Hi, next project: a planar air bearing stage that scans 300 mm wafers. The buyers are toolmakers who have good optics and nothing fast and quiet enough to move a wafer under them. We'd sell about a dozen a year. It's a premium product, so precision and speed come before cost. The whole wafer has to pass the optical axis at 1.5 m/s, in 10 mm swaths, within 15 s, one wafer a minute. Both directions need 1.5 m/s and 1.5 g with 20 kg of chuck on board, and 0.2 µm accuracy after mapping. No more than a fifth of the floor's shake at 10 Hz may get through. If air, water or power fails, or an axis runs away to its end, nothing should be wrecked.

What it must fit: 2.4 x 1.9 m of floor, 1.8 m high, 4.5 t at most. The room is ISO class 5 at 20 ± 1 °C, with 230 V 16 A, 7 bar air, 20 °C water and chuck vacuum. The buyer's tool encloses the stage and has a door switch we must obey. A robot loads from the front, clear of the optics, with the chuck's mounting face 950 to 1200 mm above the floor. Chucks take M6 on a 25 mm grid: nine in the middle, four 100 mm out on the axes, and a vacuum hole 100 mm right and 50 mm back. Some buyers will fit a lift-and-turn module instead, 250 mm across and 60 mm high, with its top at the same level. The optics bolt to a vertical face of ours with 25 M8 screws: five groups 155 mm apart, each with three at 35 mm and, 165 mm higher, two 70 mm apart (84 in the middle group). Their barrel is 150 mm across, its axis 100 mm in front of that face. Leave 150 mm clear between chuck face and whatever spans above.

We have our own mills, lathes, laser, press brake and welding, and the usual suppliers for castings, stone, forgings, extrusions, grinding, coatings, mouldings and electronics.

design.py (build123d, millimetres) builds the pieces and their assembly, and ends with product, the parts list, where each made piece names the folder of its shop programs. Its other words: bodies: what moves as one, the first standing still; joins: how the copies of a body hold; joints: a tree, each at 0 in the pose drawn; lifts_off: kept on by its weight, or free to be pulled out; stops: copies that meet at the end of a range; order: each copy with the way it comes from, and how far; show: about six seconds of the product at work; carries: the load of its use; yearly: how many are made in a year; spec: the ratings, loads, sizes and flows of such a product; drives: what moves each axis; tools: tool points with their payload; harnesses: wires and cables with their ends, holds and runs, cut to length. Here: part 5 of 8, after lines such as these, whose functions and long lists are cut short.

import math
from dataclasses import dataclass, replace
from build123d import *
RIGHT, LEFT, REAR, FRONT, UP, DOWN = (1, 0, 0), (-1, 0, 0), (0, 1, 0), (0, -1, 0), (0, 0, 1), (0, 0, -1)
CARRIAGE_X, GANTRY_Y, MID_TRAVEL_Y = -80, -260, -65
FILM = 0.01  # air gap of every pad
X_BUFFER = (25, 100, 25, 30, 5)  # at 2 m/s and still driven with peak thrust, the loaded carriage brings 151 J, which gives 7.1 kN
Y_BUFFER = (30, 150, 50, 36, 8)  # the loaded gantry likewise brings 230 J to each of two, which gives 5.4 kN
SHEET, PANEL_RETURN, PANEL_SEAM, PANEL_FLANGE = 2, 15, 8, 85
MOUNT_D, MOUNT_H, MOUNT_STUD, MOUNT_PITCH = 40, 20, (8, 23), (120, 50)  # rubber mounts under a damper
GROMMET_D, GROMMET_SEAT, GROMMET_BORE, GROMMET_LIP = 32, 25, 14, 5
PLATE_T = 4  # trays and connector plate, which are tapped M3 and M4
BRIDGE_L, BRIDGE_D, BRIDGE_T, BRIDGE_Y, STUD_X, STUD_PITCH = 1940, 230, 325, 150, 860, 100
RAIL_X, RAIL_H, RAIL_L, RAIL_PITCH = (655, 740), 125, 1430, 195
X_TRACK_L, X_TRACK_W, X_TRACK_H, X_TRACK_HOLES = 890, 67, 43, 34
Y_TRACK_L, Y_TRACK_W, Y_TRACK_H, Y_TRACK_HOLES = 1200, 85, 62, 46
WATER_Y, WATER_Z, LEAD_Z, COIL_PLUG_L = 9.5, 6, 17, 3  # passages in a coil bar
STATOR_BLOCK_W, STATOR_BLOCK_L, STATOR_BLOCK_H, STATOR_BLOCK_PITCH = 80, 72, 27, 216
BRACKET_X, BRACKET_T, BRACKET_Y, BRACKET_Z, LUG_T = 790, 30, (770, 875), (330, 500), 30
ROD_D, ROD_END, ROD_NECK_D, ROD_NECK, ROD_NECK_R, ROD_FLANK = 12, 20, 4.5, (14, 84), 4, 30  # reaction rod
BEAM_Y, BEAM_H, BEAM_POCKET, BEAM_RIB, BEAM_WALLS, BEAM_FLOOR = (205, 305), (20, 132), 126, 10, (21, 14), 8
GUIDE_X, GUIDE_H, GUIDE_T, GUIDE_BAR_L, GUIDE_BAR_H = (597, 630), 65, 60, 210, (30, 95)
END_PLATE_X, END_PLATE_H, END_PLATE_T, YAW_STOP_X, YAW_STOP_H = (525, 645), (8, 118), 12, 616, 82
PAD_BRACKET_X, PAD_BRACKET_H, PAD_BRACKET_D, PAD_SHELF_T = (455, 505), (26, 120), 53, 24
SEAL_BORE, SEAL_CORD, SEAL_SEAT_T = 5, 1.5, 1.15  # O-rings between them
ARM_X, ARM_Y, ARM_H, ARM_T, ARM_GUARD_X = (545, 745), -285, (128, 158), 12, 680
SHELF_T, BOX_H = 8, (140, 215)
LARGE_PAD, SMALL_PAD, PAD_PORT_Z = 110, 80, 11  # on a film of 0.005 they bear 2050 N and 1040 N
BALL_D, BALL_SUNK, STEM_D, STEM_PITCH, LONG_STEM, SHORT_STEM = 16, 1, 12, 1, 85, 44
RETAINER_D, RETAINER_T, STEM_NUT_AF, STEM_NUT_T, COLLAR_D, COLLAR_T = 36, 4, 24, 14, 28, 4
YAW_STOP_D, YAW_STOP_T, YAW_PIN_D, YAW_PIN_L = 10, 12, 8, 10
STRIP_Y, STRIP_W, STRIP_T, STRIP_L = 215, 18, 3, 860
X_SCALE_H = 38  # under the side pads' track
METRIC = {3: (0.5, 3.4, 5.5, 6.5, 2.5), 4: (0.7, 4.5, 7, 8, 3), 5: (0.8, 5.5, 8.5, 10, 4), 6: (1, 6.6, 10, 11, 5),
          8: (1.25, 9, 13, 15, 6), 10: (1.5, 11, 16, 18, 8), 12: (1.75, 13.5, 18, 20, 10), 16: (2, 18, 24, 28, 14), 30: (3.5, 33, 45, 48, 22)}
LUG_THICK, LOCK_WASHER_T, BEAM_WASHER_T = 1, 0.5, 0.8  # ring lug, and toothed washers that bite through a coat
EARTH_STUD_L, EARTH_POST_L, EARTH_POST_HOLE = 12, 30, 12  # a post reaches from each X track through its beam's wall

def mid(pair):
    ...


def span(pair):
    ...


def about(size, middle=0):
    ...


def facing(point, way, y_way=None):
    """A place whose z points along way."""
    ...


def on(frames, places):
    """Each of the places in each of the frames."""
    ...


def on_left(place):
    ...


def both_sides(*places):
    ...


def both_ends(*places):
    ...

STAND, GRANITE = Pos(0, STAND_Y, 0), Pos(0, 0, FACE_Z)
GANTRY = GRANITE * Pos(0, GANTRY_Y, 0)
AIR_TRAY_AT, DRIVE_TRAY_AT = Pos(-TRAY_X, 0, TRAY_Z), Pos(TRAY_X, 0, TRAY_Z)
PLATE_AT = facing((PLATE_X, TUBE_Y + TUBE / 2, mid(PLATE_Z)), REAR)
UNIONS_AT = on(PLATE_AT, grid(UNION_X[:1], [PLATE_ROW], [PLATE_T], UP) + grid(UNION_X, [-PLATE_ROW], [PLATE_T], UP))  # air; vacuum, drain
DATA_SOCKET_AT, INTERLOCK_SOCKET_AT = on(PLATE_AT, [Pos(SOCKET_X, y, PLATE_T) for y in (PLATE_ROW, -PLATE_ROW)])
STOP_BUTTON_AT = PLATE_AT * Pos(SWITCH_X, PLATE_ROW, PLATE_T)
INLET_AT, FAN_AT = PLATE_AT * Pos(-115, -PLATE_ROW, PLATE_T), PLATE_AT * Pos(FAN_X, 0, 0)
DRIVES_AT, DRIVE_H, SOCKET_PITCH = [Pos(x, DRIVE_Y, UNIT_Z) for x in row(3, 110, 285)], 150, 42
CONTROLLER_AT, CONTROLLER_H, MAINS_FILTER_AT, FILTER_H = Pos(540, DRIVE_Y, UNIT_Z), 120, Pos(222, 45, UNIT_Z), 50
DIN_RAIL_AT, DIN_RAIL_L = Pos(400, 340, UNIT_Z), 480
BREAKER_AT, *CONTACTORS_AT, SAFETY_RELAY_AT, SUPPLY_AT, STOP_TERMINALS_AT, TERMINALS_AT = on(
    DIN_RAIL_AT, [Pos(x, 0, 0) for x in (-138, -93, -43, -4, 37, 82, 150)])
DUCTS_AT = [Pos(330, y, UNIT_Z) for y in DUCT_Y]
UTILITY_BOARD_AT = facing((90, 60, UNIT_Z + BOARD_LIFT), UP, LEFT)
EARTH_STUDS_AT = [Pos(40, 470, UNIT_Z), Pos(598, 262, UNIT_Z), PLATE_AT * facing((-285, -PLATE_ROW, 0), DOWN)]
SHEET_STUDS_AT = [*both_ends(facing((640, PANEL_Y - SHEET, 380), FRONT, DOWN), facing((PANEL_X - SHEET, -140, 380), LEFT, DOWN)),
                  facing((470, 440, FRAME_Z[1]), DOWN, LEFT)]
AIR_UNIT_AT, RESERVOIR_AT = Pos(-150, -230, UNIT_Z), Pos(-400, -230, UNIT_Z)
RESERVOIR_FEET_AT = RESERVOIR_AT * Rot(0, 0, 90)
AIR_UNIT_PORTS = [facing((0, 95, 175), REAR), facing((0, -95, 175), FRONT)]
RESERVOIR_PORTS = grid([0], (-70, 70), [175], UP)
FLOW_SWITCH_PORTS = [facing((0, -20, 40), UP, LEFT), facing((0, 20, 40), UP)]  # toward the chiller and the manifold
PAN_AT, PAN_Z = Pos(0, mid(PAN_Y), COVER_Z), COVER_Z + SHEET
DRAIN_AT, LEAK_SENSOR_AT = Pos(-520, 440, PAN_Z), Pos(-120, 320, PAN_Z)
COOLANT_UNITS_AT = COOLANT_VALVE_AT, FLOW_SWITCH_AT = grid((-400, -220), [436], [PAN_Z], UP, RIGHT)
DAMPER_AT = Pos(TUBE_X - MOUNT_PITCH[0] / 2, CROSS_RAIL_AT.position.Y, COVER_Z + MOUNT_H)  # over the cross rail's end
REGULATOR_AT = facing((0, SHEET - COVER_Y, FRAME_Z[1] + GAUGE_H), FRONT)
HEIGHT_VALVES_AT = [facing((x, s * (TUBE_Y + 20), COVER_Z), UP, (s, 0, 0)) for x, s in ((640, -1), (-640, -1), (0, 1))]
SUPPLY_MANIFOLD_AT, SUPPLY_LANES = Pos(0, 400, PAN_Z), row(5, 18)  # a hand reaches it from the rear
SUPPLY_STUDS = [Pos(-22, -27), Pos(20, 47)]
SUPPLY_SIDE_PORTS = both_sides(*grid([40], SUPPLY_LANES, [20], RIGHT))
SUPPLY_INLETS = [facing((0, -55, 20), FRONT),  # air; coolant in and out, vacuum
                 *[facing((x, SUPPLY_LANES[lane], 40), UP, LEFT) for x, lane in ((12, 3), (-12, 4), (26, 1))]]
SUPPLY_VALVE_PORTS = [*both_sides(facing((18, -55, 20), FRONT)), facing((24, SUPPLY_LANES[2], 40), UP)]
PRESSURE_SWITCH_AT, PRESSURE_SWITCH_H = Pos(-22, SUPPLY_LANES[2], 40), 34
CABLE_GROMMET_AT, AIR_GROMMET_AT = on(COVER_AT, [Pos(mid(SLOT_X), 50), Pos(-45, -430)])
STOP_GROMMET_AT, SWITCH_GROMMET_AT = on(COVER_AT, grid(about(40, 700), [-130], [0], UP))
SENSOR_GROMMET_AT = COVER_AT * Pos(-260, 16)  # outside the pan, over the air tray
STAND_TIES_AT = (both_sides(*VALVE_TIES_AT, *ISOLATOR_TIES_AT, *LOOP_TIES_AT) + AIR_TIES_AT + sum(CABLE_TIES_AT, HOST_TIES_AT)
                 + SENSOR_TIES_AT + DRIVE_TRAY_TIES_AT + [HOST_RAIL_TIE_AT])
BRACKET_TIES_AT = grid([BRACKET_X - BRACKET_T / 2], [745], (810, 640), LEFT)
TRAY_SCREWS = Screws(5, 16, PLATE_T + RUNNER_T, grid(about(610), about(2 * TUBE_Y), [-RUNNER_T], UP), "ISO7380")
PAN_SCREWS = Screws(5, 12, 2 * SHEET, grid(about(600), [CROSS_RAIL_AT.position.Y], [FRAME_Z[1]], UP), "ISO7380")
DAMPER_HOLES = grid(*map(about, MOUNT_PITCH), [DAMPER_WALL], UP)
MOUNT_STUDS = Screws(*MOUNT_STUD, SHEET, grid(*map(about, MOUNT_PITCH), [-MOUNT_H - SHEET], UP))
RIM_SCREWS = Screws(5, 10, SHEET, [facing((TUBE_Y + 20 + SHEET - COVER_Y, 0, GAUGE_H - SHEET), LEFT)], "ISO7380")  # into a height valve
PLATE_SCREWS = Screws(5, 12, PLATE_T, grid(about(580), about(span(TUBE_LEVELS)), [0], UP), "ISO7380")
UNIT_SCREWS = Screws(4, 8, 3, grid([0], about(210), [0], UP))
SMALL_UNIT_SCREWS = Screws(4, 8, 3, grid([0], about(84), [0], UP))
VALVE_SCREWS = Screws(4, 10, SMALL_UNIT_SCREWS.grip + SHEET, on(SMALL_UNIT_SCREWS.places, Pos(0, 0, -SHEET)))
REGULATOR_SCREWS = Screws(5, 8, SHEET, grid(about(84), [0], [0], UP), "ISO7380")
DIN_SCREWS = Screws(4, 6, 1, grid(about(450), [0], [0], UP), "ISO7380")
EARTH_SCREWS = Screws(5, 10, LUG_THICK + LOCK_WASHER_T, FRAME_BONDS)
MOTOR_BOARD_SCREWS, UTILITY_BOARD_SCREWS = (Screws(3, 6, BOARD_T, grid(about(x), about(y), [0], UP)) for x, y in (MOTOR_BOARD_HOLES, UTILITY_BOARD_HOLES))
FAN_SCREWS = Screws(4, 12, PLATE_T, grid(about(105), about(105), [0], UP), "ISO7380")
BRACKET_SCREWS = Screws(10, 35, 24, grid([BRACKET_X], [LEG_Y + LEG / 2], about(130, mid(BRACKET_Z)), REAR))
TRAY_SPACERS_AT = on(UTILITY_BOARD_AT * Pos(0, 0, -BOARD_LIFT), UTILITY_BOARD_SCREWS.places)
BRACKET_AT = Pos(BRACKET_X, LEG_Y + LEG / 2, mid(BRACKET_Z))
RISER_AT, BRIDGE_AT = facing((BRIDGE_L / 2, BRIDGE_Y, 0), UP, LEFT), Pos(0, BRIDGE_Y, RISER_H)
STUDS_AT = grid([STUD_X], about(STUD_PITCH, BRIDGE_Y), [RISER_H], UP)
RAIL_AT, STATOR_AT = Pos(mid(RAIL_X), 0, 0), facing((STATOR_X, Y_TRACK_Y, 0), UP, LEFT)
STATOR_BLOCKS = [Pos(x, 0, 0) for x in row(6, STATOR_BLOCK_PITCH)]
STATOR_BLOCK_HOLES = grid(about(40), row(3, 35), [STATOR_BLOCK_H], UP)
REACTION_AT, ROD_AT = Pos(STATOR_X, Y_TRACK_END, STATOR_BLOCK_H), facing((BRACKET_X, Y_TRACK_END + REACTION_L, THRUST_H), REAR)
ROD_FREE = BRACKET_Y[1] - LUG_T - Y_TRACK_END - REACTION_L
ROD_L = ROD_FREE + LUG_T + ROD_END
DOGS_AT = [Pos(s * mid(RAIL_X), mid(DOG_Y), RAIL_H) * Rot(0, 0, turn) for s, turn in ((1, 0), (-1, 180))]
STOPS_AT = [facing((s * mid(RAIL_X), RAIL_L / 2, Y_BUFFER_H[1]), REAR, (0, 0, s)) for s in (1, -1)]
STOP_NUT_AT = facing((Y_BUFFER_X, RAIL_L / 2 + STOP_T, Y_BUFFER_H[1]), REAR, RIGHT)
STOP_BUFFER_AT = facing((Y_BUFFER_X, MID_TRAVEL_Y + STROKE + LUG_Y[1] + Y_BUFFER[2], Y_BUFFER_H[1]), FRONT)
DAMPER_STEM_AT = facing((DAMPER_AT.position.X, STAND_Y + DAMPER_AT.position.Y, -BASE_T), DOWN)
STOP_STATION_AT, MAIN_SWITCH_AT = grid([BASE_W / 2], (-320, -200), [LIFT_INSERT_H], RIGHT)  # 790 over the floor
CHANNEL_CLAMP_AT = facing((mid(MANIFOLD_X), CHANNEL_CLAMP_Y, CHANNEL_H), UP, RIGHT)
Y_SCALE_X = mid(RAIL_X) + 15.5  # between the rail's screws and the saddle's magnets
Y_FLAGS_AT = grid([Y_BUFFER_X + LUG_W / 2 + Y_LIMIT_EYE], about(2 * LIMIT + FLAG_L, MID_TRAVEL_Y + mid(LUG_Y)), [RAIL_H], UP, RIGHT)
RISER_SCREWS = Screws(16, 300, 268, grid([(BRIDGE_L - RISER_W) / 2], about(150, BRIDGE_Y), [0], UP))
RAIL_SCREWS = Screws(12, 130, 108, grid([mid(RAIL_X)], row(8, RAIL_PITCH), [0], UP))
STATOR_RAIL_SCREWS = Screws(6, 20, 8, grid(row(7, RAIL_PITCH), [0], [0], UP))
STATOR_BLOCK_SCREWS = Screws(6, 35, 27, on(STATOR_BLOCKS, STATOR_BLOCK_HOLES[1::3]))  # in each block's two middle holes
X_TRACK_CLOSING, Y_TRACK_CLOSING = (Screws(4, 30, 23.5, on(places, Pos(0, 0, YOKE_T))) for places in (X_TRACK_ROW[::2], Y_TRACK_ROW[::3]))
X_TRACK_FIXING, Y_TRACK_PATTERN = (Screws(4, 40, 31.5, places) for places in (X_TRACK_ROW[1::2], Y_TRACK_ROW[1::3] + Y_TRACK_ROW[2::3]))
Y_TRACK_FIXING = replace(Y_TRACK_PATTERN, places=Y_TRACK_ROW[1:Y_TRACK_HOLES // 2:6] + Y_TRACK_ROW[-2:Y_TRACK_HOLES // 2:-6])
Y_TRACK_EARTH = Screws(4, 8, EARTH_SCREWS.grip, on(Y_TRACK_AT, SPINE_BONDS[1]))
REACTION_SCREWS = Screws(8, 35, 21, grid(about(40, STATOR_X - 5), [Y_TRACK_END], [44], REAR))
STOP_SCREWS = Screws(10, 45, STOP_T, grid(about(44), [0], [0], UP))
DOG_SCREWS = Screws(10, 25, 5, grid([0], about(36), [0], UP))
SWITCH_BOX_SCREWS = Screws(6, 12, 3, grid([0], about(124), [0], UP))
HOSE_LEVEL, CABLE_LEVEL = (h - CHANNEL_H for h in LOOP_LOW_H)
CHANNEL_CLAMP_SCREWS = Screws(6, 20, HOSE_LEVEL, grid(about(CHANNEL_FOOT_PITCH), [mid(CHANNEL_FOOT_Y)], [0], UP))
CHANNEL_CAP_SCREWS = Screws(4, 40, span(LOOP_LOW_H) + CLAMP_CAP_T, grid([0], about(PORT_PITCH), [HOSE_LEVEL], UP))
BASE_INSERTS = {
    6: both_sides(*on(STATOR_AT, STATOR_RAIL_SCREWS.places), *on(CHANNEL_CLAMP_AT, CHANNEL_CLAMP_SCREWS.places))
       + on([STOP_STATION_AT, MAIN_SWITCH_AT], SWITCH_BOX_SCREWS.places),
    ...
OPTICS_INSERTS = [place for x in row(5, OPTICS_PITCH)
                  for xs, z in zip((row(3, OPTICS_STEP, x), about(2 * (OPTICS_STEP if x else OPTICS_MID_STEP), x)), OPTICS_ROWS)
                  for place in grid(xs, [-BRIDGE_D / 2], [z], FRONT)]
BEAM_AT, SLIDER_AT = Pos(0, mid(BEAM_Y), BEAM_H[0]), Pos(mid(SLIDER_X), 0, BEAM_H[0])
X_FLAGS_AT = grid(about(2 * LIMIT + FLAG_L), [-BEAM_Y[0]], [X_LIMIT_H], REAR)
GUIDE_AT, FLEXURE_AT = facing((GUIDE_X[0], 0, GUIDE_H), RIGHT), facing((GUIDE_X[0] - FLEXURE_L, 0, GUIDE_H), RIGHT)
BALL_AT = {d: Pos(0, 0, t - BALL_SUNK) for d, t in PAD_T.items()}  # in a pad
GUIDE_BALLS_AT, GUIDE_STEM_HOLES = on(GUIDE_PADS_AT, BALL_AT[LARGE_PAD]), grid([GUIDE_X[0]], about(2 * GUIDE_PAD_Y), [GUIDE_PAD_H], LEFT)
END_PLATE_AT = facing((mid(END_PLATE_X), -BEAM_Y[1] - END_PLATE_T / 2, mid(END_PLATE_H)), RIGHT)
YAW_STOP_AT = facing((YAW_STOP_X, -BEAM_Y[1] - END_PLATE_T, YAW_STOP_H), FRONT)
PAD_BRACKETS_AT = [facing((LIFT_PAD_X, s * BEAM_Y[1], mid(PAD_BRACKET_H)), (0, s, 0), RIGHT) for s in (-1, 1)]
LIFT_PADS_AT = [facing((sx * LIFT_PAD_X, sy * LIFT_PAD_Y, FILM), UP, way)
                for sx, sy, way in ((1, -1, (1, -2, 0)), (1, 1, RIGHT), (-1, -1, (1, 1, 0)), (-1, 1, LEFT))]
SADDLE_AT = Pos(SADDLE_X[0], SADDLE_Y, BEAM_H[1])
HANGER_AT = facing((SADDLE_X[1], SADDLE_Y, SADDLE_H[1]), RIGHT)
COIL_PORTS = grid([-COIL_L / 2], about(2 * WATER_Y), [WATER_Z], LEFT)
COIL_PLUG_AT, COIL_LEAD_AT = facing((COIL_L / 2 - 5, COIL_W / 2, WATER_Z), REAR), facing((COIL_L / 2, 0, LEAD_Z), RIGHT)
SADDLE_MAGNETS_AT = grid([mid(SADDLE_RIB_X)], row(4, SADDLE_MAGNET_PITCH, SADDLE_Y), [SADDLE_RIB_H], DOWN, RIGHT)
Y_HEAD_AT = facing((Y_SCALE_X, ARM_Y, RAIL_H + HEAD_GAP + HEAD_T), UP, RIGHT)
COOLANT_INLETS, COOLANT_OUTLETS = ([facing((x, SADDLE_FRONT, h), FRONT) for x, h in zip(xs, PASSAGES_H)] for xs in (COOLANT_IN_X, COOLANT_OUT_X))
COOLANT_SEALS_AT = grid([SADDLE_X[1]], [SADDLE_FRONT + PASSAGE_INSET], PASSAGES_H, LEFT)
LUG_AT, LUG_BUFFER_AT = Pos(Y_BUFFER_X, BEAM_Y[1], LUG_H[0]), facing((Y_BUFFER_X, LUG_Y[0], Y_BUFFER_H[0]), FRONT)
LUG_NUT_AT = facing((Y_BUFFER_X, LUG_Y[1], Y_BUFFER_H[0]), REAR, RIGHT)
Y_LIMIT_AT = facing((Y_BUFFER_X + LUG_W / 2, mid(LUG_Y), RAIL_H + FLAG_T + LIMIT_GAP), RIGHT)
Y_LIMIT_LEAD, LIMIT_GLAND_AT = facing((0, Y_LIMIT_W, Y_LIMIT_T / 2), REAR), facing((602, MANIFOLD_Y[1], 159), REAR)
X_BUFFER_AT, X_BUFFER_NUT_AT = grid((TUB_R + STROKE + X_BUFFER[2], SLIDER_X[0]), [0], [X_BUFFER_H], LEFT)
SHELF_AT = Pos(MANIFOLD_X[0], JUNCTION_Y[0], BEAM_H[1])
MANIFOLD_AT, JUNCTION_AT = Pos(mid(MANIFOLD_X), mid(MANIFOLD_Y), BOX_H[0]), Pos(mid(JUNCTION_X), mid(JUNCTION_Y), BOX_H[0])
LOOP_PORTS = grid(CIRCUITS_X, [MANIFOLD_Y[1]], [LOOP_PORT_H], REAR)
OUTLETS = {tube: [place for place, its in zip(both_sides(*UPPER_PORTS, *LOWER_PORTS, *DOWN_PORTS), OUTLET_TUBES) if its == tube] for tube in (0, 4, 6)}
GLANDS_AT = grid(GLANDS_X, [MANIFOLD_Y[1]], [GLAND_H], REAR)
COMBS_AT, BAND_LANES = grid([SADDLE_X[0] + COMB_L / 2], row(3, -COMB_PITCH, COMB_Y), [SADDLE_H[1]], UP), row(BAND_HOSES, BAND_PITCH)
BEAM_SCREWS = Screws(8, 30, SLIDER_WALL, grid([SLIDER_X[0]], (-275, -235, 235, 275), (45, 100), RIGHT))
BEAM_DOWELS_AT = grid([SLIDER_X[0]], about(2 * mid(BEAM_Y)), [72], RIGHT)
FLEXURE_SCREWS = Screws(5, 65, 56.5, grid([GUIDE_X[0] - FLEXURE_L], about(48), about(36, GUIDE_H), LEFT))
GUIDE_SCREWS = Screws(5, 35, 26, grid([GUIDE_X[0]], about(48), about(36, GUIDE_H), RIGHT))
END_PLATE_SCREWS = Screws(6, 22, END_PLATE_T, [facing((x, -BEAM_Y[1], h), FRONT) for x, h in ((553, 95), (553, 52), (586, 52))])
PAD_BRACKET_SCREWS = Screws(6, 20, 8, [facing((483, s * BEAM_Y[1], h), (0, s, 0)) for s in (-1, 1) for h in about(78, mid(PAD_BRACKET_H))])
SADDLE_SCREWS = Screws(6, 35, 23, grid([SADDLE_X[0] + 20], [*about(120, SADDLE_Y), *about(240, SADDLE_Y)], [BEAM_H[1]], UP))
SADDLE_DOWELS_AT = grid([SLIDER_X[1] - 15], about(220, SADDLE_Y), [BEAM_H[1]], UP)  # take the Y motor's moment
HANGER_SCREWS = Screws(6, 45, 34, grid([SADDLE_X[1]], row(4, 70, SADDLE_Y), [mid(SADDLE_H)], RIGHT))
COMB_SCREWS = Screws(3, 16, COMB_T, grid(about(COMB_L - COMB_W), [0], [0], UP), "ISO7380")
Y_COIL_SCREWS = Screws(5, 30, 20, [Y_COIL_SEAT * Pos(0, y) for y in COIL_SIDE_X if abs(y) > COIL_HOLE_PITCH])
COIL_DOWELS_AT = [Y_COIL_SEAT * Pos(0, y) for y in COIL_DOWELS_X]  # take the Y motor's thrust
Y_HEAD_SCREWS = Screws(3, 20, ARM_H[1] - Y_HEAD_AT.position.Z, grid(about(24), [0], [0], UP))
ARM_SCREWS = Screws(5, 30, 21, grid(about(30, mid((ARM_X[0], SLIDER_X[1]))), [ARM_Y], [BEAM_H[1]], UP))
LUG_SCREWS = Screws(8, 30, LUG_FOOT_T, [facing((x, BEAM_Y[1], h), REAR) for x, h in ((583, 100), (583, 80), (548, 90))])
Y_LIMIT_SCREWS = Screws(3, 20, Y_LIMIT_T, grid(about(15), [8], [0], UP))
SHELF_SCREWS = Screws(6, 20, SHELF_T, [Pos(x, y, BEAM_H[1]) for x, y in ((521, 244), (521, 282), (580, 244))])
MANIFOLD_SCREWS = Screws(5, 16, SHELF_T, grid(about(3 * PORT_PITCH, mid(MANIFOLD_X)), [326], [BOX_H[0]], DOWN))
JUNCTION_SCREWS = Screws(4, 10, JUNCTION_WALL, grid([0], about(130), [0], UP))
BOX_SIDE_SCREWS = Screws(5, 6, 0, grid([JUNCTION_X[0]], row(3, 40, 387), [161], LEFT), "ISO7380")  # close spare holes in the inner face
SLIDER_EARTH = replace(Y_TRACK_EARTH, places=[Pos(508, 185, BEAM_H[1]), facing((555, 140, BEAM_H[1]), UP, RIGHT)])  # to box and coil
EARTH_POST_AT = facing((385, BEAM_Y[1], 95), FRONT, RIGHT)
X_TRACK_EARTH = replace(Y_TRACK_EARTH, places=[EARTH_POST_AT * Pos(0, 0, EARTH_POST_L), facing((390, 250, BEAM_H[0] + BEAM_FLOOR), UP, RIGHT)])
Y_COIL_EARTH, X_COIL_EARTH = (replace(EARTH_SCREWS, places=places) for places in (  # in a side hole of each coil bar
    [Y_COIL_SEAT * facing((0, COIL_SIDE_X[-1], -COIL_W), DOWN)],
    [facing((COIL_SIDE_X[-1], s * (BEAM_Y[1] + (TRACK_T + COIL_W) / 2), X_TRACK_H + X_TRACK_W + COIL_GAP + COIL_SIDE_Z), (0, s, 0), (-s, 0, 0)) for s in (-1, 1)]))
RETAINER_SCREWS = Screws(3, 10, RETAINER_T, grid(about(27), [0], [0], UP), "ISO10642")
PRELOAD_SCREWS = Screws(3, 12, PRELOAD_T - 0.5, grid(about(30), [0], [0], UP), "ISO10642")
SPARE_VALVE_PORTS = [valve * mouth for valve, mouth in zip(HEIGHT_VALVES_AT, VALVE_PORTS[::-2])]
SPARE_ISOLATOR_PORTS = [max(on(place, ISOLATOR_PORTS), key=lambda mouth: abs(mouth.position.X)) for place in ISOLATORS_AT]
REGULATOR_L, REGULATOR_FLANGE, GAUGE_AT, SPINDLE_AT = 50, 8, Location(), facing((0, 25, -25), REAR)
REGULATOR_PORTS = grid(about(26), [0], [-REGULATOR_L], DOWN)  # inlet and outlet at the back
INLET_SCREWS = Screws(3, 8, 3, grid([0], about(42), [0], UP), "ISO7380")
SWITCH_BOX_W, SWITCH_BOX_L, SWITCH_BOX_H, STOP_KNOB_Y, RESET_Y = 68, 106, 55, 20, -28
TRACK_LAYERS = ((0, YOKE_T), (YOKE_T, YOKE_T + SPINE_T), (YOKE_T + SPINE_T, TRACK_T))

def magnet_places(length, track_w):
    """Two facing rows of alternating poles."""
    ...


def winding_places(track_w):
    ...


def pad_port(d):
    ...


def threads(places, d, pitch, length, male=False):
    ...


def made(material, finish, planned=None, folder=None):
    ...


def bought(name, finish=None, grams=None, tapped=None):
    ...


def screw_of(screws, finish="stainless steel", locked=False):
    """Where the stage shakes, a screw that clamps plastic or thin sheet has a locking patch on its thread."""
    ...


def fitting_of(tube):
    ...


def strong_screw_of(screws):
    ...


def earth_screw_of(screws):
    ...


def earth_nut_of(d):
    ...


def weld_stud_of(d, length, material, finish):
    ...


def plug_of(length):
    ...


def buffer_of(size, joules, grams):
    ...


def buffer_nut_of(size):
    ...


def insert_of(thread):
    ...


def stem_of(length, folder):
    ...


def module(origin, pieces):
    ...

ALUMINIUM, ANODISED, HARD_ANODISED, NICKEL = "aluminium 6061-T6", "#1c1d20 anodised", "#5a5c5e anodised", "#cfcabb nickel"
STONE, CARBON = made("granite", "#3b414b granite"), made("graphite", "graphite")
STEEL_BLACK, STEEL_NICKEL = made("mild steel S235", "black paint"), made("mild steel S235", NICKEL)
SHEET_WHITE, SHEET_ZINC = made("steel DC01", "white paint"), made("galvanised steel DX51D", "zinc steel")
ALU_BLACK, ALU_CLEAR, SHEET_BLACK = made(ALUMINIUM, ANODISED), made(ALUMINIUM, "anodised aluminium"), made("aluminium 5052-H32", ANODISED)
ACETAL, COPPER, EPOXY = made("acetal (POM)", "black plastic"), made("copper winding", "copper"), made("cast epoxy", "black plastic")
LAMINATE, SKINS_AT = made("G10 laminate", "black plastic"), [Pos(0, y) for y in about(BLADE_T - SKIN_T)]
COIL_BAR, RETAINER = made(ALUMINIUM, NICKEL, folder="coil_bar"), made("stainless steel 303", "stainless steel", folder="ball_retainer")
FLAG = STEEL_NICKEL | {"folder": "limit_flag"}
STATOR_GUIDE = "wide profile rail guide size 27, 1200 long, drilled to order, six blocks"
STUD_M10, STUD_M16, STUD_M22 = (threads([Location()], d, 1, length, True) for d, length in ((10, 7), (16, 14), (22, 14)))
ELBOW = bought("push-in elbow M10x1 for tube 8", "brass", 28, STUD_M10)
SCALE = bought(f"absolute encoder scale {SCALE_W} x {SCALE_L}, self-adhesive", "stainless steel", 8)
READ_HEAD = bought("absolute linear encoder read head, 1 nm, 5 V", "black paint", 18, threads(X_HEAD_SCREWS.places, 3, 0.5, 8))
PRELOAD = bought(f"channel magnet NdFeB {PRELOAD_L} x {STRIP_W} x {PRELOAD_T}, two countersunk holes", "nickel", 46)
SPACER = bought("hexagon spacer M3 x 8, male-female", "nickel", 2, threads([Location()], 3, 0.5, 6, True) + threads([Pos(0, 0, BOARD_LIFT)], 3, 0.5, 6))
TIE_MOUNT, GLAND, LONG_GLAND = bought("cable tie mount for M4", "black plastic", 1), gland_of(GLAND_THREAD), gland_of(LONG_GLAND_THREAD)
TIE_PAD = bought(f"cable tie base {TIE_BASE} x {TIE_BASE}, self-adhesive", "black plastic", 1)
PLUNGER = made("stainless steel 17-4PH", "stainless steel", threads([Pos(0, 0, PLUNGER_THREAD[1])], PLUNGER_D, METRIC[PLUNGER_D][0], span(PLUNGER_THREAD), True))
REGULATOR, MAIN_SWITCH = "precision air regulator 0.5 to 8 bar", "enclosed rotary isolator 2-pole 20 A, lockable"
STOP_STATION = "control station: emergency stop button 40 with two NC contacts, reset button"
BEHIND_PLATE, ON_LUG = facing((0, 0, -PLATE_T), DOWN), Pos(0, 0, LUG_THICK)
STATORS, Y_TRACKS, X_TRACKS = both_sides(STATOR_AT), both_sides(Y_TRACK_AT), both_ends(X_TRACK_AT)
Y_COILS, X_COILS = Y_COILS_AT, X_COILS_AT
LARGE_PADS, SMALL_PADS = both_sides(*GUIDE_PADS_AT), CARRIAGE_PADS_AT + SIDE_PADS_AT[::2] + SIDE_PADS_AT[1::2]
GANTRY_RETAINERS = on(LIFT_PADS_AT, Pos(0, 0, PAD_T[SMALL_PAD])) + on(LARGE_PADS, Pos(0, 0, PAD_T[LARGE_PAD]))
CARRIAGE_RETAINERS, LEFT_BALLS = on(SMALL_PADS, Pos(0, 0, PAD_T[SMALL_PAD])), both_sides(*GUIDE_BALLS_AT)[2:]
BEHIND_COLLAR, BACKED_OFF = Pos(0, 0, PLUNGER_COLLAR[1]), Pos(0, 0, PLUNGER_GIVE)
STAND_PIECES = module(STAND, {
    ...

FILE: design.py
    "Damper mount": (bought(f"bonded rubber mount {MOUNT_D} x {MOUNT_H}, two studs M8, 55 Shore A, 63 N/mm in shear", "black rubber", 80,
            threads([Location(), facing((0, 0, MOUNT_H), DOWN)], MOUNT_STUDS.d, METRIC[MOUNT_STUDS.d][0], MOUNT_STUDS.length, True)),
            on(both_sides(DAMPER_AT), MOUNT_STUDS.seats)),
    "Sway damper": (bought("viscous damper 12 Ns/mm, pot of silicone fluid", "black paint", 2500), both_sides(DAMPER_AT)),
    "Damper nut": (bought("ISO7040 M8"), on(both_sides(DAMPER_AT), DAMPER_HOLES)),
    "Drip pan": (made("stainless steel 304", "stainless steel"), [PAN_AT]),
    "Pan screw": (bought(f"ISO7380 M5x{PAN_SCREWS.length} with sealing ring", "stainless steel"), PAN_SCREWS.seats),
    "Pan drain": (bought("tank outlet M16x1 with seal, push-in for tube 8", "nickel", 25, STUD_M16), [DRAIN_AT]),
    "Drain nut": (bought("ISO4035 M16x1"), [DRAIN_AT * facing((0, 0, -SHEET), DOWN)]),
    "Leak sensor": (bought("optical leak sensor 24 V, output 0.3 A while dry, self-adhesive", "black plastic", 15), [LEAK_SENSOR_AT]),
    "Tie base": (TIE_PAD, STAND_TIES_AT),
    "Bracket tie base": (TIE_PAD, both_sides(*BRACKET_TIES_AT)),
    "Cover grommet": (bought(f"split rubber grommet, hole {GROMMET_SEAT}, bore {GROMMET_BORE}", "black rubber", 7),
            [*both_sides(CABLE_GROMMET_AT), SENSOR_GROMMET_AT]),
    "Stop grommet": (bought(f"split rubber grommet, hole {GROMMET_SEAT}, bore 6", "black rubber", 8), [STOP_GROMMET_AT]),
    "Switch grommet": (bought(f"split rubber grommet, hole {GROMMET_SEAT}, bore 11", "black rubber", 7), [SWITCH_GROMMET_AT]),
    "Air grommet": (bought(f"split rubber grommet, hole {GROMMET_SEAT}, bore 8", "black rubber", 8), [AIR_GROMMET_AT]),
    "Height valve": (bought("isolator height control valve, push-in 4", "black paint", 280, threads(RIM_SCREWS.places, 5, 0.8, 10)), HEIGHT_VALVES_AT),
    "Rim screw": (screw_of(RIM_SCREWS), on(HEIGHT_VALVES_AT[:2], RIM_SCREWS.seats)),
    "Blanking plug": (bought("blanking plug for push-in port 4", "black plastic", 1), SPARE_VALVE_PORTS + SPARE_ISOLATOR_PORTS),
    "Regulator": (bought(REGULATOR, "black paint", 370,
            threads([*REGULATOR_PORTS, GAUGE_AT, SPINDLE_AT], 10, 1, 9) + threads(REGULATOR_SCREWS.places, 5, 0.8, REGULATOR_FLANGE)), [REGULATOR_AT]),
    "Regulator spindle": (bought(REGULATOR, "brass", 80, STUD_M10), [REGULATOR_AT * SPINDLE_AT]),
    "Pressure gauge": (bought("pressure gauge 40, 0 to 10 bar", "white paint", 60, STUD_M10), [REGULATOR_AT * GAUGE_AT]),
    "Regulator fitting": (fitting_of(8), on(REGULATOR_AT, REGULATOR_PORTS)),
    "Regulator screw": (screw_of(REGULATOR_SCREWS), on(REGULATOR_AT, REGULATOR_SCREWS.seats)),
    "Valve screw": (screw_of(VALVE_SCREWS), on(HEIGHT_VALVES_AT, VALVE_SCREWS.seats)),
    "Supply manifold": (ALU_CLEAR, [SUPPLY_MANIFOLD_AT]),
    "Pan stud": (weld_stud_of(5, 50, "stainless steel 304", "stainless steel"), on(SUPPLY_MANIFOLD_AT, SUPPLY_STUDS)),
    "Supply manifold nut": (bought("ISO7040 M5"), on(SUPPLY_MANIFOLD_AT, on(SUPPLY_STUDS, Pos(0, 0, 40)))),
    "Supply fitting": (fitting_of(8), on(SUPPLY_MANIFOLD_AT, SUPPLY_SIDE_PORTS + SUPPLY_INLETS[:1])),
    "Coolant elbow": (ELBOW, on(SUPPLY_MANIFOLD_AT, SUPPLY_INLETS[1:]) + on(COOLANT_UNITS_AT, FLOW_SWITCH_PORTS[1])),
    "Valve fitting": (fitting_of(4), on(SUPPLY_MANIFOLD_AT, SUPPLY_VALVE_PORTS)),
    "Pressure switch": (bought("pressure switch 4.5 bar, 24 V", "stainless steel", 60, STUD_M10), [SUPPLY_MANIFOLD_AT * PRESSURE_SWITCH_AT]),
    "Air tray": (SHEET_ZINC, [AIR_TRAY_AT]),
    "Air unit": (bought("air service unit: 24 V shut-off valve, 1 um filter, coalescer, membrane dryer, check valve", "grey paint", 2200,
            threads(AIR_UNIT_PORTS, 10, 1, 9)), [AIR_UNIT_AT]),
    "Reservoir": (bought("air reservoir 5 l, 16 bar", "stainless steel", 3600, threads(RESERVOIR_PORTS, 10, 1, 9)), [RESERVOIR_AT]),
    "Flow switch": (bought("coolant flow switch 1.5 l/min with check valve, 24 V", "brass", 350, threads(FLOW_SWITCH_PORTS, 10, 1, 9)), [FLOW_SWITCH_AT]),
    "Coolant valve": (bought("coolant shut-off valve 24 V 5 W, shut without current", "brass", 450, threads(FLOW_SWITCH_PORTS, 10, 1, 9)), [COOLANT_VALVE_AT]),
    "Chiller elbow": (ELBOW, on(COOLANT_UNITS_AT, FLOW_SWITCH_PORTS[0])),  # take the chiller's hoses, in and out
    "Coolant unit stud": (weld_stud_of(4, 12, "stainless steel 304", "stainless steel"), on(COOLANT_UNITS_AT, SMALL_UNIT_SCREWS.places)),
    "Coolant unit nut": (bought("ISO10511 M4"), on(COOLANT_UNITS_AT, SMALL_UNIT_SCREWS.seats)),
    "Air tray fitting": (fitting_of(8), on(AIR_UNIT_AT, AIR_UNIT_PORTS) + on(RESERVOIR_AT, RESERVOIR_PORTS)),
    "Air unit screw": (screw_of(UNIT_SCREWS, locked=True), on([AIR_UNIT_AT, RESERVOIR_FEET_AT], UNIT_SCREWS.seats)),
    "Drive tray": (SHEET_ZINC, [DRIVE_TRAY_AT]),
    "Servo drive": (bought("servo drive 230 V, 6 A, 25 A peak, with limit input, speed monitor, braking relay and built-in 100 W brake resistor", "dark grey paint", 1900), DRIVES_AT),
    "Motion controller": (bought("motion controller, 4 axes, 24 V 15 W", "grey paint", 800), [CONTROLLER_AT]),
    "Mains filter": (bought("mains filter 250 V 16 A", "zinc steel", 900), [MAINS_FILTER_AT]),
    "Drive screw": (screw_of(UNIT_SCREWS), on([*DRIVES_AT, CONTROLLER_AT, MAINS_FILTER_AT], UNIT_SCREWS.seats)),
    "DIN rail": (bought("DIN rail 35 x 7.5 x 480", "zinc steel", 160), [DIN_RAIL_AT]),
    "Circuit breaker": (bought("circuit breaker 2-pole D16 with residual current trip 30 mA type B, DIN rail clip", "white plastic", 240), [BREAKER_AT]),
    "Contactor": (bought("contactor 25 A with mirror contact, coil 24 V, DIN rail clip", "grey plastic", 480), CONTACTORS_AT),
    "Safety relay": (bought("safety relay 24 V, two two-channel inputs, monitored reset, instant and 0.5 s contacts, DIN rail clip", "yellow plastic", 190),
            [SAFETY_RELAY_AT]),
    "Control supply": (bought("power supply 230 V to 24 V 5 A, DIN rail clip", "aluminium", 600), [SUPPLY_AT]),
    "Terminal strip": (bought("spring terminals 2.5 mm2, 10 through and 6 PE ways, four bridges, DIN rail clip", "grey plastic", 170), [TERMINALS_AT]),
    "Stop terminals": (bought("spring terminals 2.5 mm2, 6 ways, DIN rail clip", "grey plastic", 55), [STOP_TERMINALS_AT]),
    "Wire duct": (bought("slotted wire duct 40 x 60 x 520", "grey plastic", 160), DUCTS_AT),
    "Wire duct lid": (bought("wire duct lid 40 x 520", "grey plastic", 60), DUCTS_AT),
    "DIN rail screw": (screw_of(DIN_SCREWS), on([DIN_RAIL_AT, *DUCTS_AT], DIN_SCREWS.seats)),
    "Utility board": (made("FR4", "green plastic"), [UTILITY_BOARD_AT]),
    "Tray spacer": (SPACER, TRAY_SPACERS_AT),
    "Utility board screw": (screw_of(UTILITY_BOARD_SCREWS), on(UTILITY_BOARD_AT, UTILITY_BOARD_SCREWS.seats)),
    "Earth stud": (bought("STUD M5x16"), on(EARTH_STUDS_AT, Pos(0, 0, -PLATE_T))),
    "Earth nut": (earth_nut_of(5), on(EARTH_STUDS_AT, ON_LUG)),
    "Earth screw": (earth_screw_of(EARTH_SCREWS), EARTH_SCREWS.seats),
    "Sheet stud": (weld_stud_of(5, EARTH_STUD_L, "mild steel S235", "copper"), SHEET_STUDS_AT),
    "Sheet nut": (earth_nut_of(5), on(SHEET_STUDS_AT, ON_LUG)),
    "Tray screw": (screw_of(TRAY_SCREWS), on([AIR_TRAY_AT, DRIVE_TRAY_AT], TRAY_SCREWS.seats)),
    "Connector plate": (SHEET_ZINC, [PLATE_AT]),
    "Connector plate screw": (screw_of(PLATE_SCREWS), on(PLATE_AT, PLATE_SCREWS.seats)),
    "Bulkhead union": (bought("push-in bulkhead union M16x1 for tube 8", "nickel", 35, STUD_M16), UNIONS_AT),
    "Interlock socket": (bought("M12 panel socket, 4 pins, M16x1", "nickel", 25, STUD_M16), [INTERLOCK_SOCKET_AT]),
    "Union nut": (bought("ISO4035 M16x1"), on([*UNIONS_AT, INTERLOCK_SOCKET_AT], BEHIND_PLATE)),
    "Data socket": (bought("RJ45 panel coupler M22x1", "black plastic", 25, STUD_M22), [DATA_SOCKET_AT]),
    "Stop button": (bought("emergency stop button 40, two NC contacts, M22x1", "red plastic", 60, STUD_M22), [STOP_BUTTON_AT]),
    "Switch nut": (bought("panel nut M22x1", "black plastic", 4, threads([Pos(0, 0, 6)], 22, 1, 6)),
            on([DATA_SOCKET_AT, STOP_BUTTON_AT], BEHIND_PLATE)),
    "Mains inlet": (bought("mains inlet IEC 60320 C20, 250 V 16 A", "black plastic", 20), [INLET_AT]),
    "Inlet screw": (screw_of(INLET_SCREWS), on(INLET_AT, INLET_SCREWS.seats)),
    "Fan": (bought("fan 120 x 25, 24 V 3 W", "black plastic", 160, threads(FAN_SCREWS.places, 4, 0.7, 25)), [FAN_AT]),
    "Fan screw": (screw_of(FAN_SCREWS), on(FAN_AT, FAN_SCREWS.seats)),
    "Reaction bracket": (STEEL_BLACK, both_sides(BRACKET_AT)),
    "Reaction bracket screw": (screw_of(BRACKET_SCREWS), both_sides(*BRACKET_SCREWS.seats)),
})
GRANITE_PIECES = module(GRANITE, {
    "Granite base": (STONE, [Location()]),
    "Riser": (STONE, both_sides(RISER_AT)),
    "Bridge": (STONE, [BRIDGE_AT]),
    "Insert M6": (insert_of(6), BASE_INSERTS[6]),
    "Insert M8": (insert_of(8), BASE_INSERTS[8] + on(BRIDGE_AT, OPTICS_INSERTS)),
    "Insert M12": (insert_of(12), BASE_INSERTS[12]),
    "Insert M16": (insert_of(16), BASE_INSERTS[16]),
    "Insert M30": (insert_of(30), BASE_INSERTS[30] + both_sides(*STUDS_AT)),
    "Damper stem": (bought("stem M30 for viscous damper", "blackened steel", 1850, threads([Location()], 30, METRIC[30][0], 45, True)),
                    both_sides(DAMPER_STEM_AT)),
    "Main switch": (bought(MAIN_SWITCH, "grey plastic", 260), [MAIN_SWITCH_AT]),
    "Main switch handle": (bought(MAIN_SWITCH, "red plastic", 25), [MAIN_SWITCH_AT * Pos(0, 0, SWITCH_BOX_H)]),
    "Stop station": (bought(STOP_STATION, "yellow plastic", 220), [STOP_STATION_AT]),
    "Station stop button": (bought(STOP_STATION, "red plastic", 25), [STOP_STATION_AT * Pos(0, STOP_KNOB_Y, SWITCH_BOX_H)]),
    "Reset button": (bought(STOP_STATION, "blue plastic", 6), [STOP_STATION_AT * Pos(0, RESET_Y, SWITCH_BOX_H)]),
    "Switch box screw": (screw_of(SWITCH_BOX_SCREWS, locked=True), on([STOP_STATION_AT, MAIN_SWITCH_AT], SWITCH_BOX_SCREWS.seats)),
    "Riser screw": (screw_of(RISER_SCREWS), both_sides(*RISER_SCREWS.seats)),
    "Bridge stud": (bought("ROD M30x420"), both_sides(*on(STUDS_AT, Pos(0, 0, BRIDGE_T + 36)))),
    "Bridge washer": (bought("ISO7089 M30"), both_sides(*on(STUDS_AT, Pos(0, 0, BRIDGE_T)))),
    "Bridge nut": (bought("ISO4032 M30"), both_sides(*on(STUDS_AT, Pos(0, 0, BRIDGE_T + 4)))),
    "Guide rail": (made("steel C45", NICKEL), both_sides(RAIL_AT)),
    "Guide rail screw": (screw_of(RAIL_SCREWS), both_sides(*RAIL_SCREWS.seats)),
    "Y encoder scale": (SCALE, both_sides(facing((Y_SCALE_X, MID_TRAVEL_Y + ARM_Y, RAIL_H), UP, RIGHT))),
    "Y limit flag": (FLAG, both_sides(*Y_FLAGS_AT)),
    "Stator rail": (bought(STATOR_GUIDE, "stainless steel", 5400), STATORS),
    "Stator block": (bought(STATOR_GUIDE, "blackened steel", 550, threads(STATOR_BLOCK_HOLES, 6, 1, 10)), on(STATORS, STATOR_BLOCKS)),
    "Stator rail screw": (screw_of(STATOR_RAIL_SCREWS), on(STATORS, STATOR_RAIL_SCREWS.seats)),
    "Right stator carrier": (ALU_BLACK, on(STATORS[0], Pos(0, 0, STATOR_BLOCK_H))),
    "Left stator carrier": (ALU_BLACK, on(STATORS[1], Pos(0, 0, STATOR_BLOCK_H))),
    "Stator block screw": (screw_of(STATOR_BLOCK_SCREWS), on(STATORS, STATOR_BLOCK_SCREWS.seats)),
    "Y lower yoke": (STEEL_NICKEL, Y_TRACKS),
    "Y track spine": (STEEL_NICKEL, on(Y_TRACKS, Pos(0, 0, TRACK_LAYERS[1][0]))),
    "Y upper yoke": (STEEL_NICKEL, on(Y_TRACKS, Pos(0, 0, TRACK_LAYERS[2][0]))),
    "Y track magnet": (bought("block magnet NdFeB N48H 63 x 94 x 5, four poles", "black paint", 222), on(Y_TRACKS, magnet_places(Y_TRACK_L, Y_TRACK_W))),
    "Y closing screw": (strong_screw_of(Y_TRACK_CLOSING), on(Y_TRACKS, Y_TRACK_CLOSING.seats)),
    "Y track screw": (strong_screw_of(Y_TRACK_FIXING), on(Y_TRACKS, Y_TRACK_FIXING.seats)),
    "Y track earth screw": (earth_screw_of(Y_TRACK_EARTH), both_sides(*Y_TRACK_EARTH.seats)),
    "Right reaction block": (ALU_BLACK, [REACTION_AT]),
    "Left reaction block": (ALU_BLACK, [on_left(REACTION_AT)]),
    "Reaction block screw": (screw_of(REACTION_SCREWS), both_sides(*REACTION_SCREWS.seats)),
    "Reaction rod": (made("titanium grade 5", "titanium",
            threads([Pos(0, 0, ROD_NECK[0])], ROD_D, 1.75, ROD_NECK[0] + ROD_END, True)
            + threads([Pos(0, 0, ROD_L)], ROD_D, 1.75, ROD_L - ROD_FREE + ROD_NECK[0], True)), both_sides(ROD_AT)),
    "Rod jam nut": (bought("ISO4035 M12"), both_sides(ROD_AT)),
    "Rod lock nut": (bought("ISO4032 M12"), both_sides(ROD_AT * Pos(0, 0, ROD_FREE - 10.8))),
    "Rod nut": (bought("ISO4032 M12"), both_sides(ROD_AT * Pos(0, 0, ROD_FREE + LUG_T))),
    "Stop block": (ALU_BLACK, STOPS_AT),
    "Stop block screw": (strong_screw_of(STOP_SCREWS), on(STOPS_AT, STOP_SCREWS.seats)),
    "Y buffer": (buffer_of(Y_BUFFER, 320, 600), both_sides(STOP_BUFFER_AT)),
    "Y buffer nut": (buffer_nut_of(Y_BUFFER), both_sides(STOP_NUT_AT)),
    "Stop dog": (STEEL_NICKEL, DOGS_AT),
    "Stop dog screw": (strong_screw_of(DOG_SCREWS), on(DOGS_AT, DOG_SCREWS.seats)),
    "Channel clamp": (ALU_BLACK, both_sides(CHANNEL_CLAMP_AT)),
    "Channel clamp screw": (screw_of(CHANNEL_CLAMP_SCREWS), both_sides(*on(CHANNEL_CLAMP_AT, CHANNEL_CLAMP_SCREWS.seats))),
    "Channel clamp bar": (ACETAL, both_sides(CHANNEL_CLAMP_AT * Pos(0, 0, HOSE_LEVEL))),
    "Channel clamp cap": (ALU_BLACK, both_sides(CHANNEL_CLAMP_AT * Pos(0, 0, CABLE_LEVEL))),
    "Channel cap screw": (screw_of(CHANNEL_CAP_SCREWS), both_sides(*on(CHANNEL_CLAMP_AT, CHANNEL_CAP_SCREWS.seats))),
})
GANTRY_PIECES = module(GANTRY, {
    "Beam": (ALU_BLACK, both_ends(BEAM_AT)),
    "Right slider": (ALU_BLACK, [SLIDER_AT]),
    "Left slider": (ALU_BLACK, [on_left(SLIDER_AT)]),
    "Beam dowel": (bought("ISO2338 8x24"), both_sides(*on(BEAM_DOWELS_AT, Pos(0, 0, -12)))),
    "Beam lock washer": (bought("toothed lock washer DIN 6797 A for M8", "stainless steel", 0.6), both_sides(*BEAM_SCREWS.seats[::4])),
    "Beam screw": (screw_of(BEAM_SCREWS), both_sides(*[seat * Pos(0, 0, BEAM_WASHER_T * (k % 4 == 0)) for k, seat in enumerate(BEAM_SCREWS.seats)])),
    "Preload strip": (made("stainless steel 430", "blackened steel"), both_ends(Pos(0, STRIP_Y, BEAM_H[1]))),
    "X encoder scale": (SCALE, [facing((0, -BEAM_Y[0], X_SCALE_H), REAR)]),
    "X limit flag": (FLAG, X_FLAGS_AT),
    "X inner yoke": (STEEL_NICKEL, X_TRACKS),
    "X track spine": (STEEL_NICKEL, on(X_TRACKS, Pos(0, 0, TRACK_LAYERS[1][0]))),
    "X outer yoke": (STEEL_NICKEL, on(X_TRACKS, Pos(0, 0, TRACK_LAYERS[2][0]))),
    "X track magnet": (bought("block magnet NdFeB N48H 45 x 94 x 5, four poles", "black paint", 159), on(X_TRACKS, magnet_places(X_TRACK_L, X_TRACK_W))),
    "X closing screw": (strong_screw_of(X_TRACK_CLOSING), on(X_TRACKS, X_TRACK_CLOSING.seats)),
    "X track screw": (strong_screw_of(X_TRACK_FIXING), on(X_TRACKS, X_TRACK_FIXING.seats)),
    "Earth post": (bought(f"brass hexagon spacer M4 x {EARTH_POST_L}, male-female", "nickel", 10,
            threads([Location()], 4, 0.7, 6, True) + threads([Pos(0, 0, EARTH_POST_L)], 4, 0.7, 8)), both_ends(EARTH_POST_AT)),
    "X track earth screw": (earth_screw_of(X_TRACK_EARTH), both_ends(*X_TRACK_EARTH.seats)),
    "Slider earth screw": (earth_screw_of(SLIDER_EARTH), both_sides(*SLIDER_EARTH.seats)),
    "X buffer": (buffer_of(X_BUFFER, 200, 280), both_sides(X_BUFFER_AT)),
    "X buffer nut": (buffer_nut_of(X_BUFFER), both_sides(X_BUFFER_NUT_AT)),
    "Right stop lug": (ALU_BLACK, [LUG_AT]),
    "Left stop lug": (ALU_BLACK, [on_left(LUG_AT)]),
    "Gantry buffer": (buffer_of(Y_BUFFER, 320, 600), both_sides(LUG_BUFFER_AT)),
    "Gantry buffer nut": (buffer_nut_of(Y_BUFFER), both_sides(LUG_NUT_AT)),
    "Stop lug screw": (strong_screw_of(LUG_SCREWS), both_sides(*LUG_SCREWS.seats)),
    "Y limit switch": (bought("inductive limit switch 24 x 14 x 13, range 2, normally closed, 5 V", "black plastic", 15), both_sides(Y_LIMIT_AT)),
    "Y limit screw": (screw_of(Y_LIMIT_SCREWS, locked=True), both_sides(*on(Y_LIMIT_AT, Y_LIMIT_SCREWS.seats))),
    "Yaw flexure": (made("aluminium 7075-T6", "aluminium"), both_sides(FLEXURE_AT)),
    "Flexure screw": (screw_of(FLEXURE_SCREWS), both_sides(*FLEXURE_SCREWS.seats)),
    "Guide bar": (made(ALUMINIUM, ANODISED, threads(on(GUIDE_AT.inverse(), GUIDE_STEM_HOLES), STEM_D, STEM_PITCH, span(GUIDE_X))), [GUIDE_AT]),
    "Sprung guide bar": (ALU_BLACK, [on_left(GUIDE_AT)]),

    "Guide bar screw": (screw_of(GUIDE_SCREWS), both_sides(*GUIDE_SCREWS.seats)),
    "End plate": (made(ALUMINIUM, ANODISED, threads([END_PLATE_AT.inverse() * YAW_STOP_AT], YAW_STOP_D, 1.5, END_PLATE_T)), both_sides(END_PLATE_AT)),
    "End plate screw": (screw_of(END_PLATE_SCREWS), both_sides(*END_PLATE_SCREWS.seats)),
    "Yaw stop": (made("brass C360", "brass", threads([Location()], YAW_STOP_D, 1.5, END_PLATE_T, True)), both_sides(YAW_STOP_AT)),
    "Pad bracket": (ALU_BLACK, both_sides(*PAD_BRACKETS_AT)),
    "Pad bracket screw": (screw_of(PAD_BRACKET_SCREWS), both_sides(*PAD_BRACKET_SCREWS.seats)),
    "Lift pad body": (ALU_CLEAR | {"folder": "small_pad_body"}, LIFT_PADS_AT),
    "Lift porous face": (CARBON | {"folder": "small_porous_face"}, LIFT_PADS_AT),
    "Large pad body": (ALU_CLEAR, LARGE_PADS),
    "Large porous face": (CARBON, LARGE_PADS),
    "Gantry ball retainer": (RETAINER, GANTRY_RETAINERS),
    "Gantry retainer screw": (screw_of(RETAINER_SCREWS), on(GANTRY_RETAINERS, RETAINER_SCREWS.seats)),
    "Gantry pad fitting": (fitting_of(6), on(LIFT_PADS_AT, pad_port(SMALL_PAD)) + on(LARGE_PADS, pad_port(LARGE_PAD))),
    "Gantry lift stem": (stem_of(LONG_STEM, "long_ball_stem"), on(LIFT_PADS_AT, BALL_AT[SMALL_PAD])),
    "Gantry guide stem": (stem_of(SHORT_STEM, "short_ball_stem"), GUIDE_BALLS_AT),
    "Gantry plunger": (PLUNGER, LEFT_BALLS),
    "Gantry disc springs": (bought("five disc springs DIN 2093 A 20 in series", "blackened steel", 10), on(LEFT_BALLS, BEHIND_COLLAR)),
    "Gantry plunger nut": (bought("ISO7040 M8"), on(both_sides(*GUIDE_STEM_HOLES)[2:], BACKED_OFF)),
    "Stem nut": (made("brass C360", "brass", threads([Pos(0, 0, STEM_NUT_T)], STEM_D, STEM_PITCH, STEM_NUT_T)),
            on(LIFT_PADS_AT, [facing((0, 0, h - FILM), way) for h, way in zip(about(PAD_SHELF_T, mid(PAD_BRACKET_H)), (DOWN, UP))])),
    "Guide lock nut": (bought("ISO4035 M12x1"), GUIDE_STEM_HOLES),
    "Right saddle": (ALU_BLACK, [SADDLE_AT]),
    "Left saddle": (ALU_BLACK, [on_left(SADDLE_AT)]),
    "Saddle dowel": (bought("ISO2338 8x20"), both_sides(*on(SADDLE_DOWELS_AT, Pos(0, 0, -9)))),
    "Saddle screw": (screw_of(SADDLE_SCREWS), both_sides(*SADDLE_SCREWS.seats)),
    "Saddle magnet": (PRELOAD, both_sides(*SADDLE_MAGNETS_AT)),
    "Saddle magnet screw": (screw_of(PRELOAD_SCREWS, locked=True), both_sides(*on(SADDLE_MAGNETS_AT, PRELOAD_SCREWS.seats))),
    "Hose comb": (ACETAL, both_sides(*COMBS_AT)),
    "Hose comb screw": (screw_of(COMB_SCREWS, "blackened steel", locked=True), both_sides(*on(COMBS_AT, COMB_SCREWS.seats))),
    "Head arm": (ALU_BLACK, both_sides(Y_HEAD_AT)),
    "Head arm screw": (screw_of(ARM_SCREWS), both_sides(*ARM_SCREWS.seats)),
    "Y encoder head": (READ_HEAD, both_sides(Y_HEAD_AT)),
    "Y head screw": (screw_of(Y_HEAD_SCREWS), both_sides(*on(Y_HEAD_AT, Y_HEAD_SCREWS.seats))),
    "Right coil hanger": (ALU_BLACK, [HANGER_AT]),
    "Left coil hanger": (ALU_BLACK, [on_left(HANGER_AT)]),
    "Hanger screw": (screw_of(HANGER_SCREWS), both_sides(*HANGER_SCREWS.seats)),
    "Y coil bar": (COIL_BAR, Y_COILS),
    "Y coil winding": (COPPER, on(Y_COILS, winding_places(Y_TRACK_W))),
    "Y coil potting": (EPOXY, Y_COILS),
    "Y coil skin": (LAMINATE, on(Y_COILS, SKINS_AT)),
    "Y coil plug": (plug_of(COIL_PLUG_L), on(Y_COILS, COIL_PLUG_AT)),
    "Y coil fitting": (fitting_of(6), on(Y_COILS, COIL_PORTS)),
    "Y coil gland": (GLAND, on(Y_COILS, COIL_LEAD_AT)),
    "Y coil dowel": (bought("ISO2338 6x24"), both_sides(*on(COIL_DOWELS_AT, Pos(0, 0, -14)))),
    "Y coil screw": (screw_of(Y_COIL_SCREWS), both_sides(*Y_COIL_SCREWS.seats)),
    "Y coil earth screw": (earth_screw_of(Y_COIL_EARTH), both_sides(*Y_COIL_EARTH.seats)),
    "Coolant seal": (bought(f"ORING {SEAL_BORE}x{SEAL_CORD} EPDM", "black rubber"), both_sides(*on(COOLANT_SEALS_AT, Pos(0, 0, -SEAL_SEAT_T / 2)))),
    "Coolant fitting": (fitting_of(6), both_sides(*COOLANT_INLETS, *COOLANT_OUTLETS)),
    "Box shelf": (ALU_BLACK, [SHELF_AT, on_left(SHELF_AT) * facing((0, 0, SHELF_T), DOWN)]),
    "Shelf screw": (screw_of(SHELF_SCREWS), both_sides(*SHELF_SCREWS.seats)),
    "Right manifold": (ALU_BLACK, [MANIFOLD_AT]),
    "Left manifold": (ALU_BLACK, [on_left(MANIFOLD_AT)]),
    "Manifold screw": (screw_of(MANIFOLD_SCREWS), both_sides(*MANIFOLD_SCREWS.seats)),
    "Loop fitting": (fitting_of(8), both_sides(*LOOP_PORTS)),
    "Outlet fitting": (fitting_of(6), OUTLETS[6]),
    "Feed fitting": (fitting_of(4), OUTLETS[4]),
    "Outlet plug": (bought("sealed plug M5", "nickel", 3, threads([Location()], 5, 0.8, 4, True)), OUTLETS[0]),
    "Loop gland": (GLAND, both_sides(*GLANDS_AT)),
    "Limit gland": (GLAND, both_sides(LIMIT_GLAND_AT)),
    "Right junction box": (ALU_BLACK, [JUNCTION_AT]),
    "Left junction box": (ALU_BLACK, [on_left(JUNCTION_AT)]),
    "Junction box screw": (screw_of(JUNCTION_SCREWS), both_sides(*on(JUNCTION_AT, JUNCTION_SCREWS.seats))),
    "Box side screw": (screw_of(BOX_SIDE_SCREWS, locked=True), both_sides(*BOX_SIDE_SCREWS.seats)),
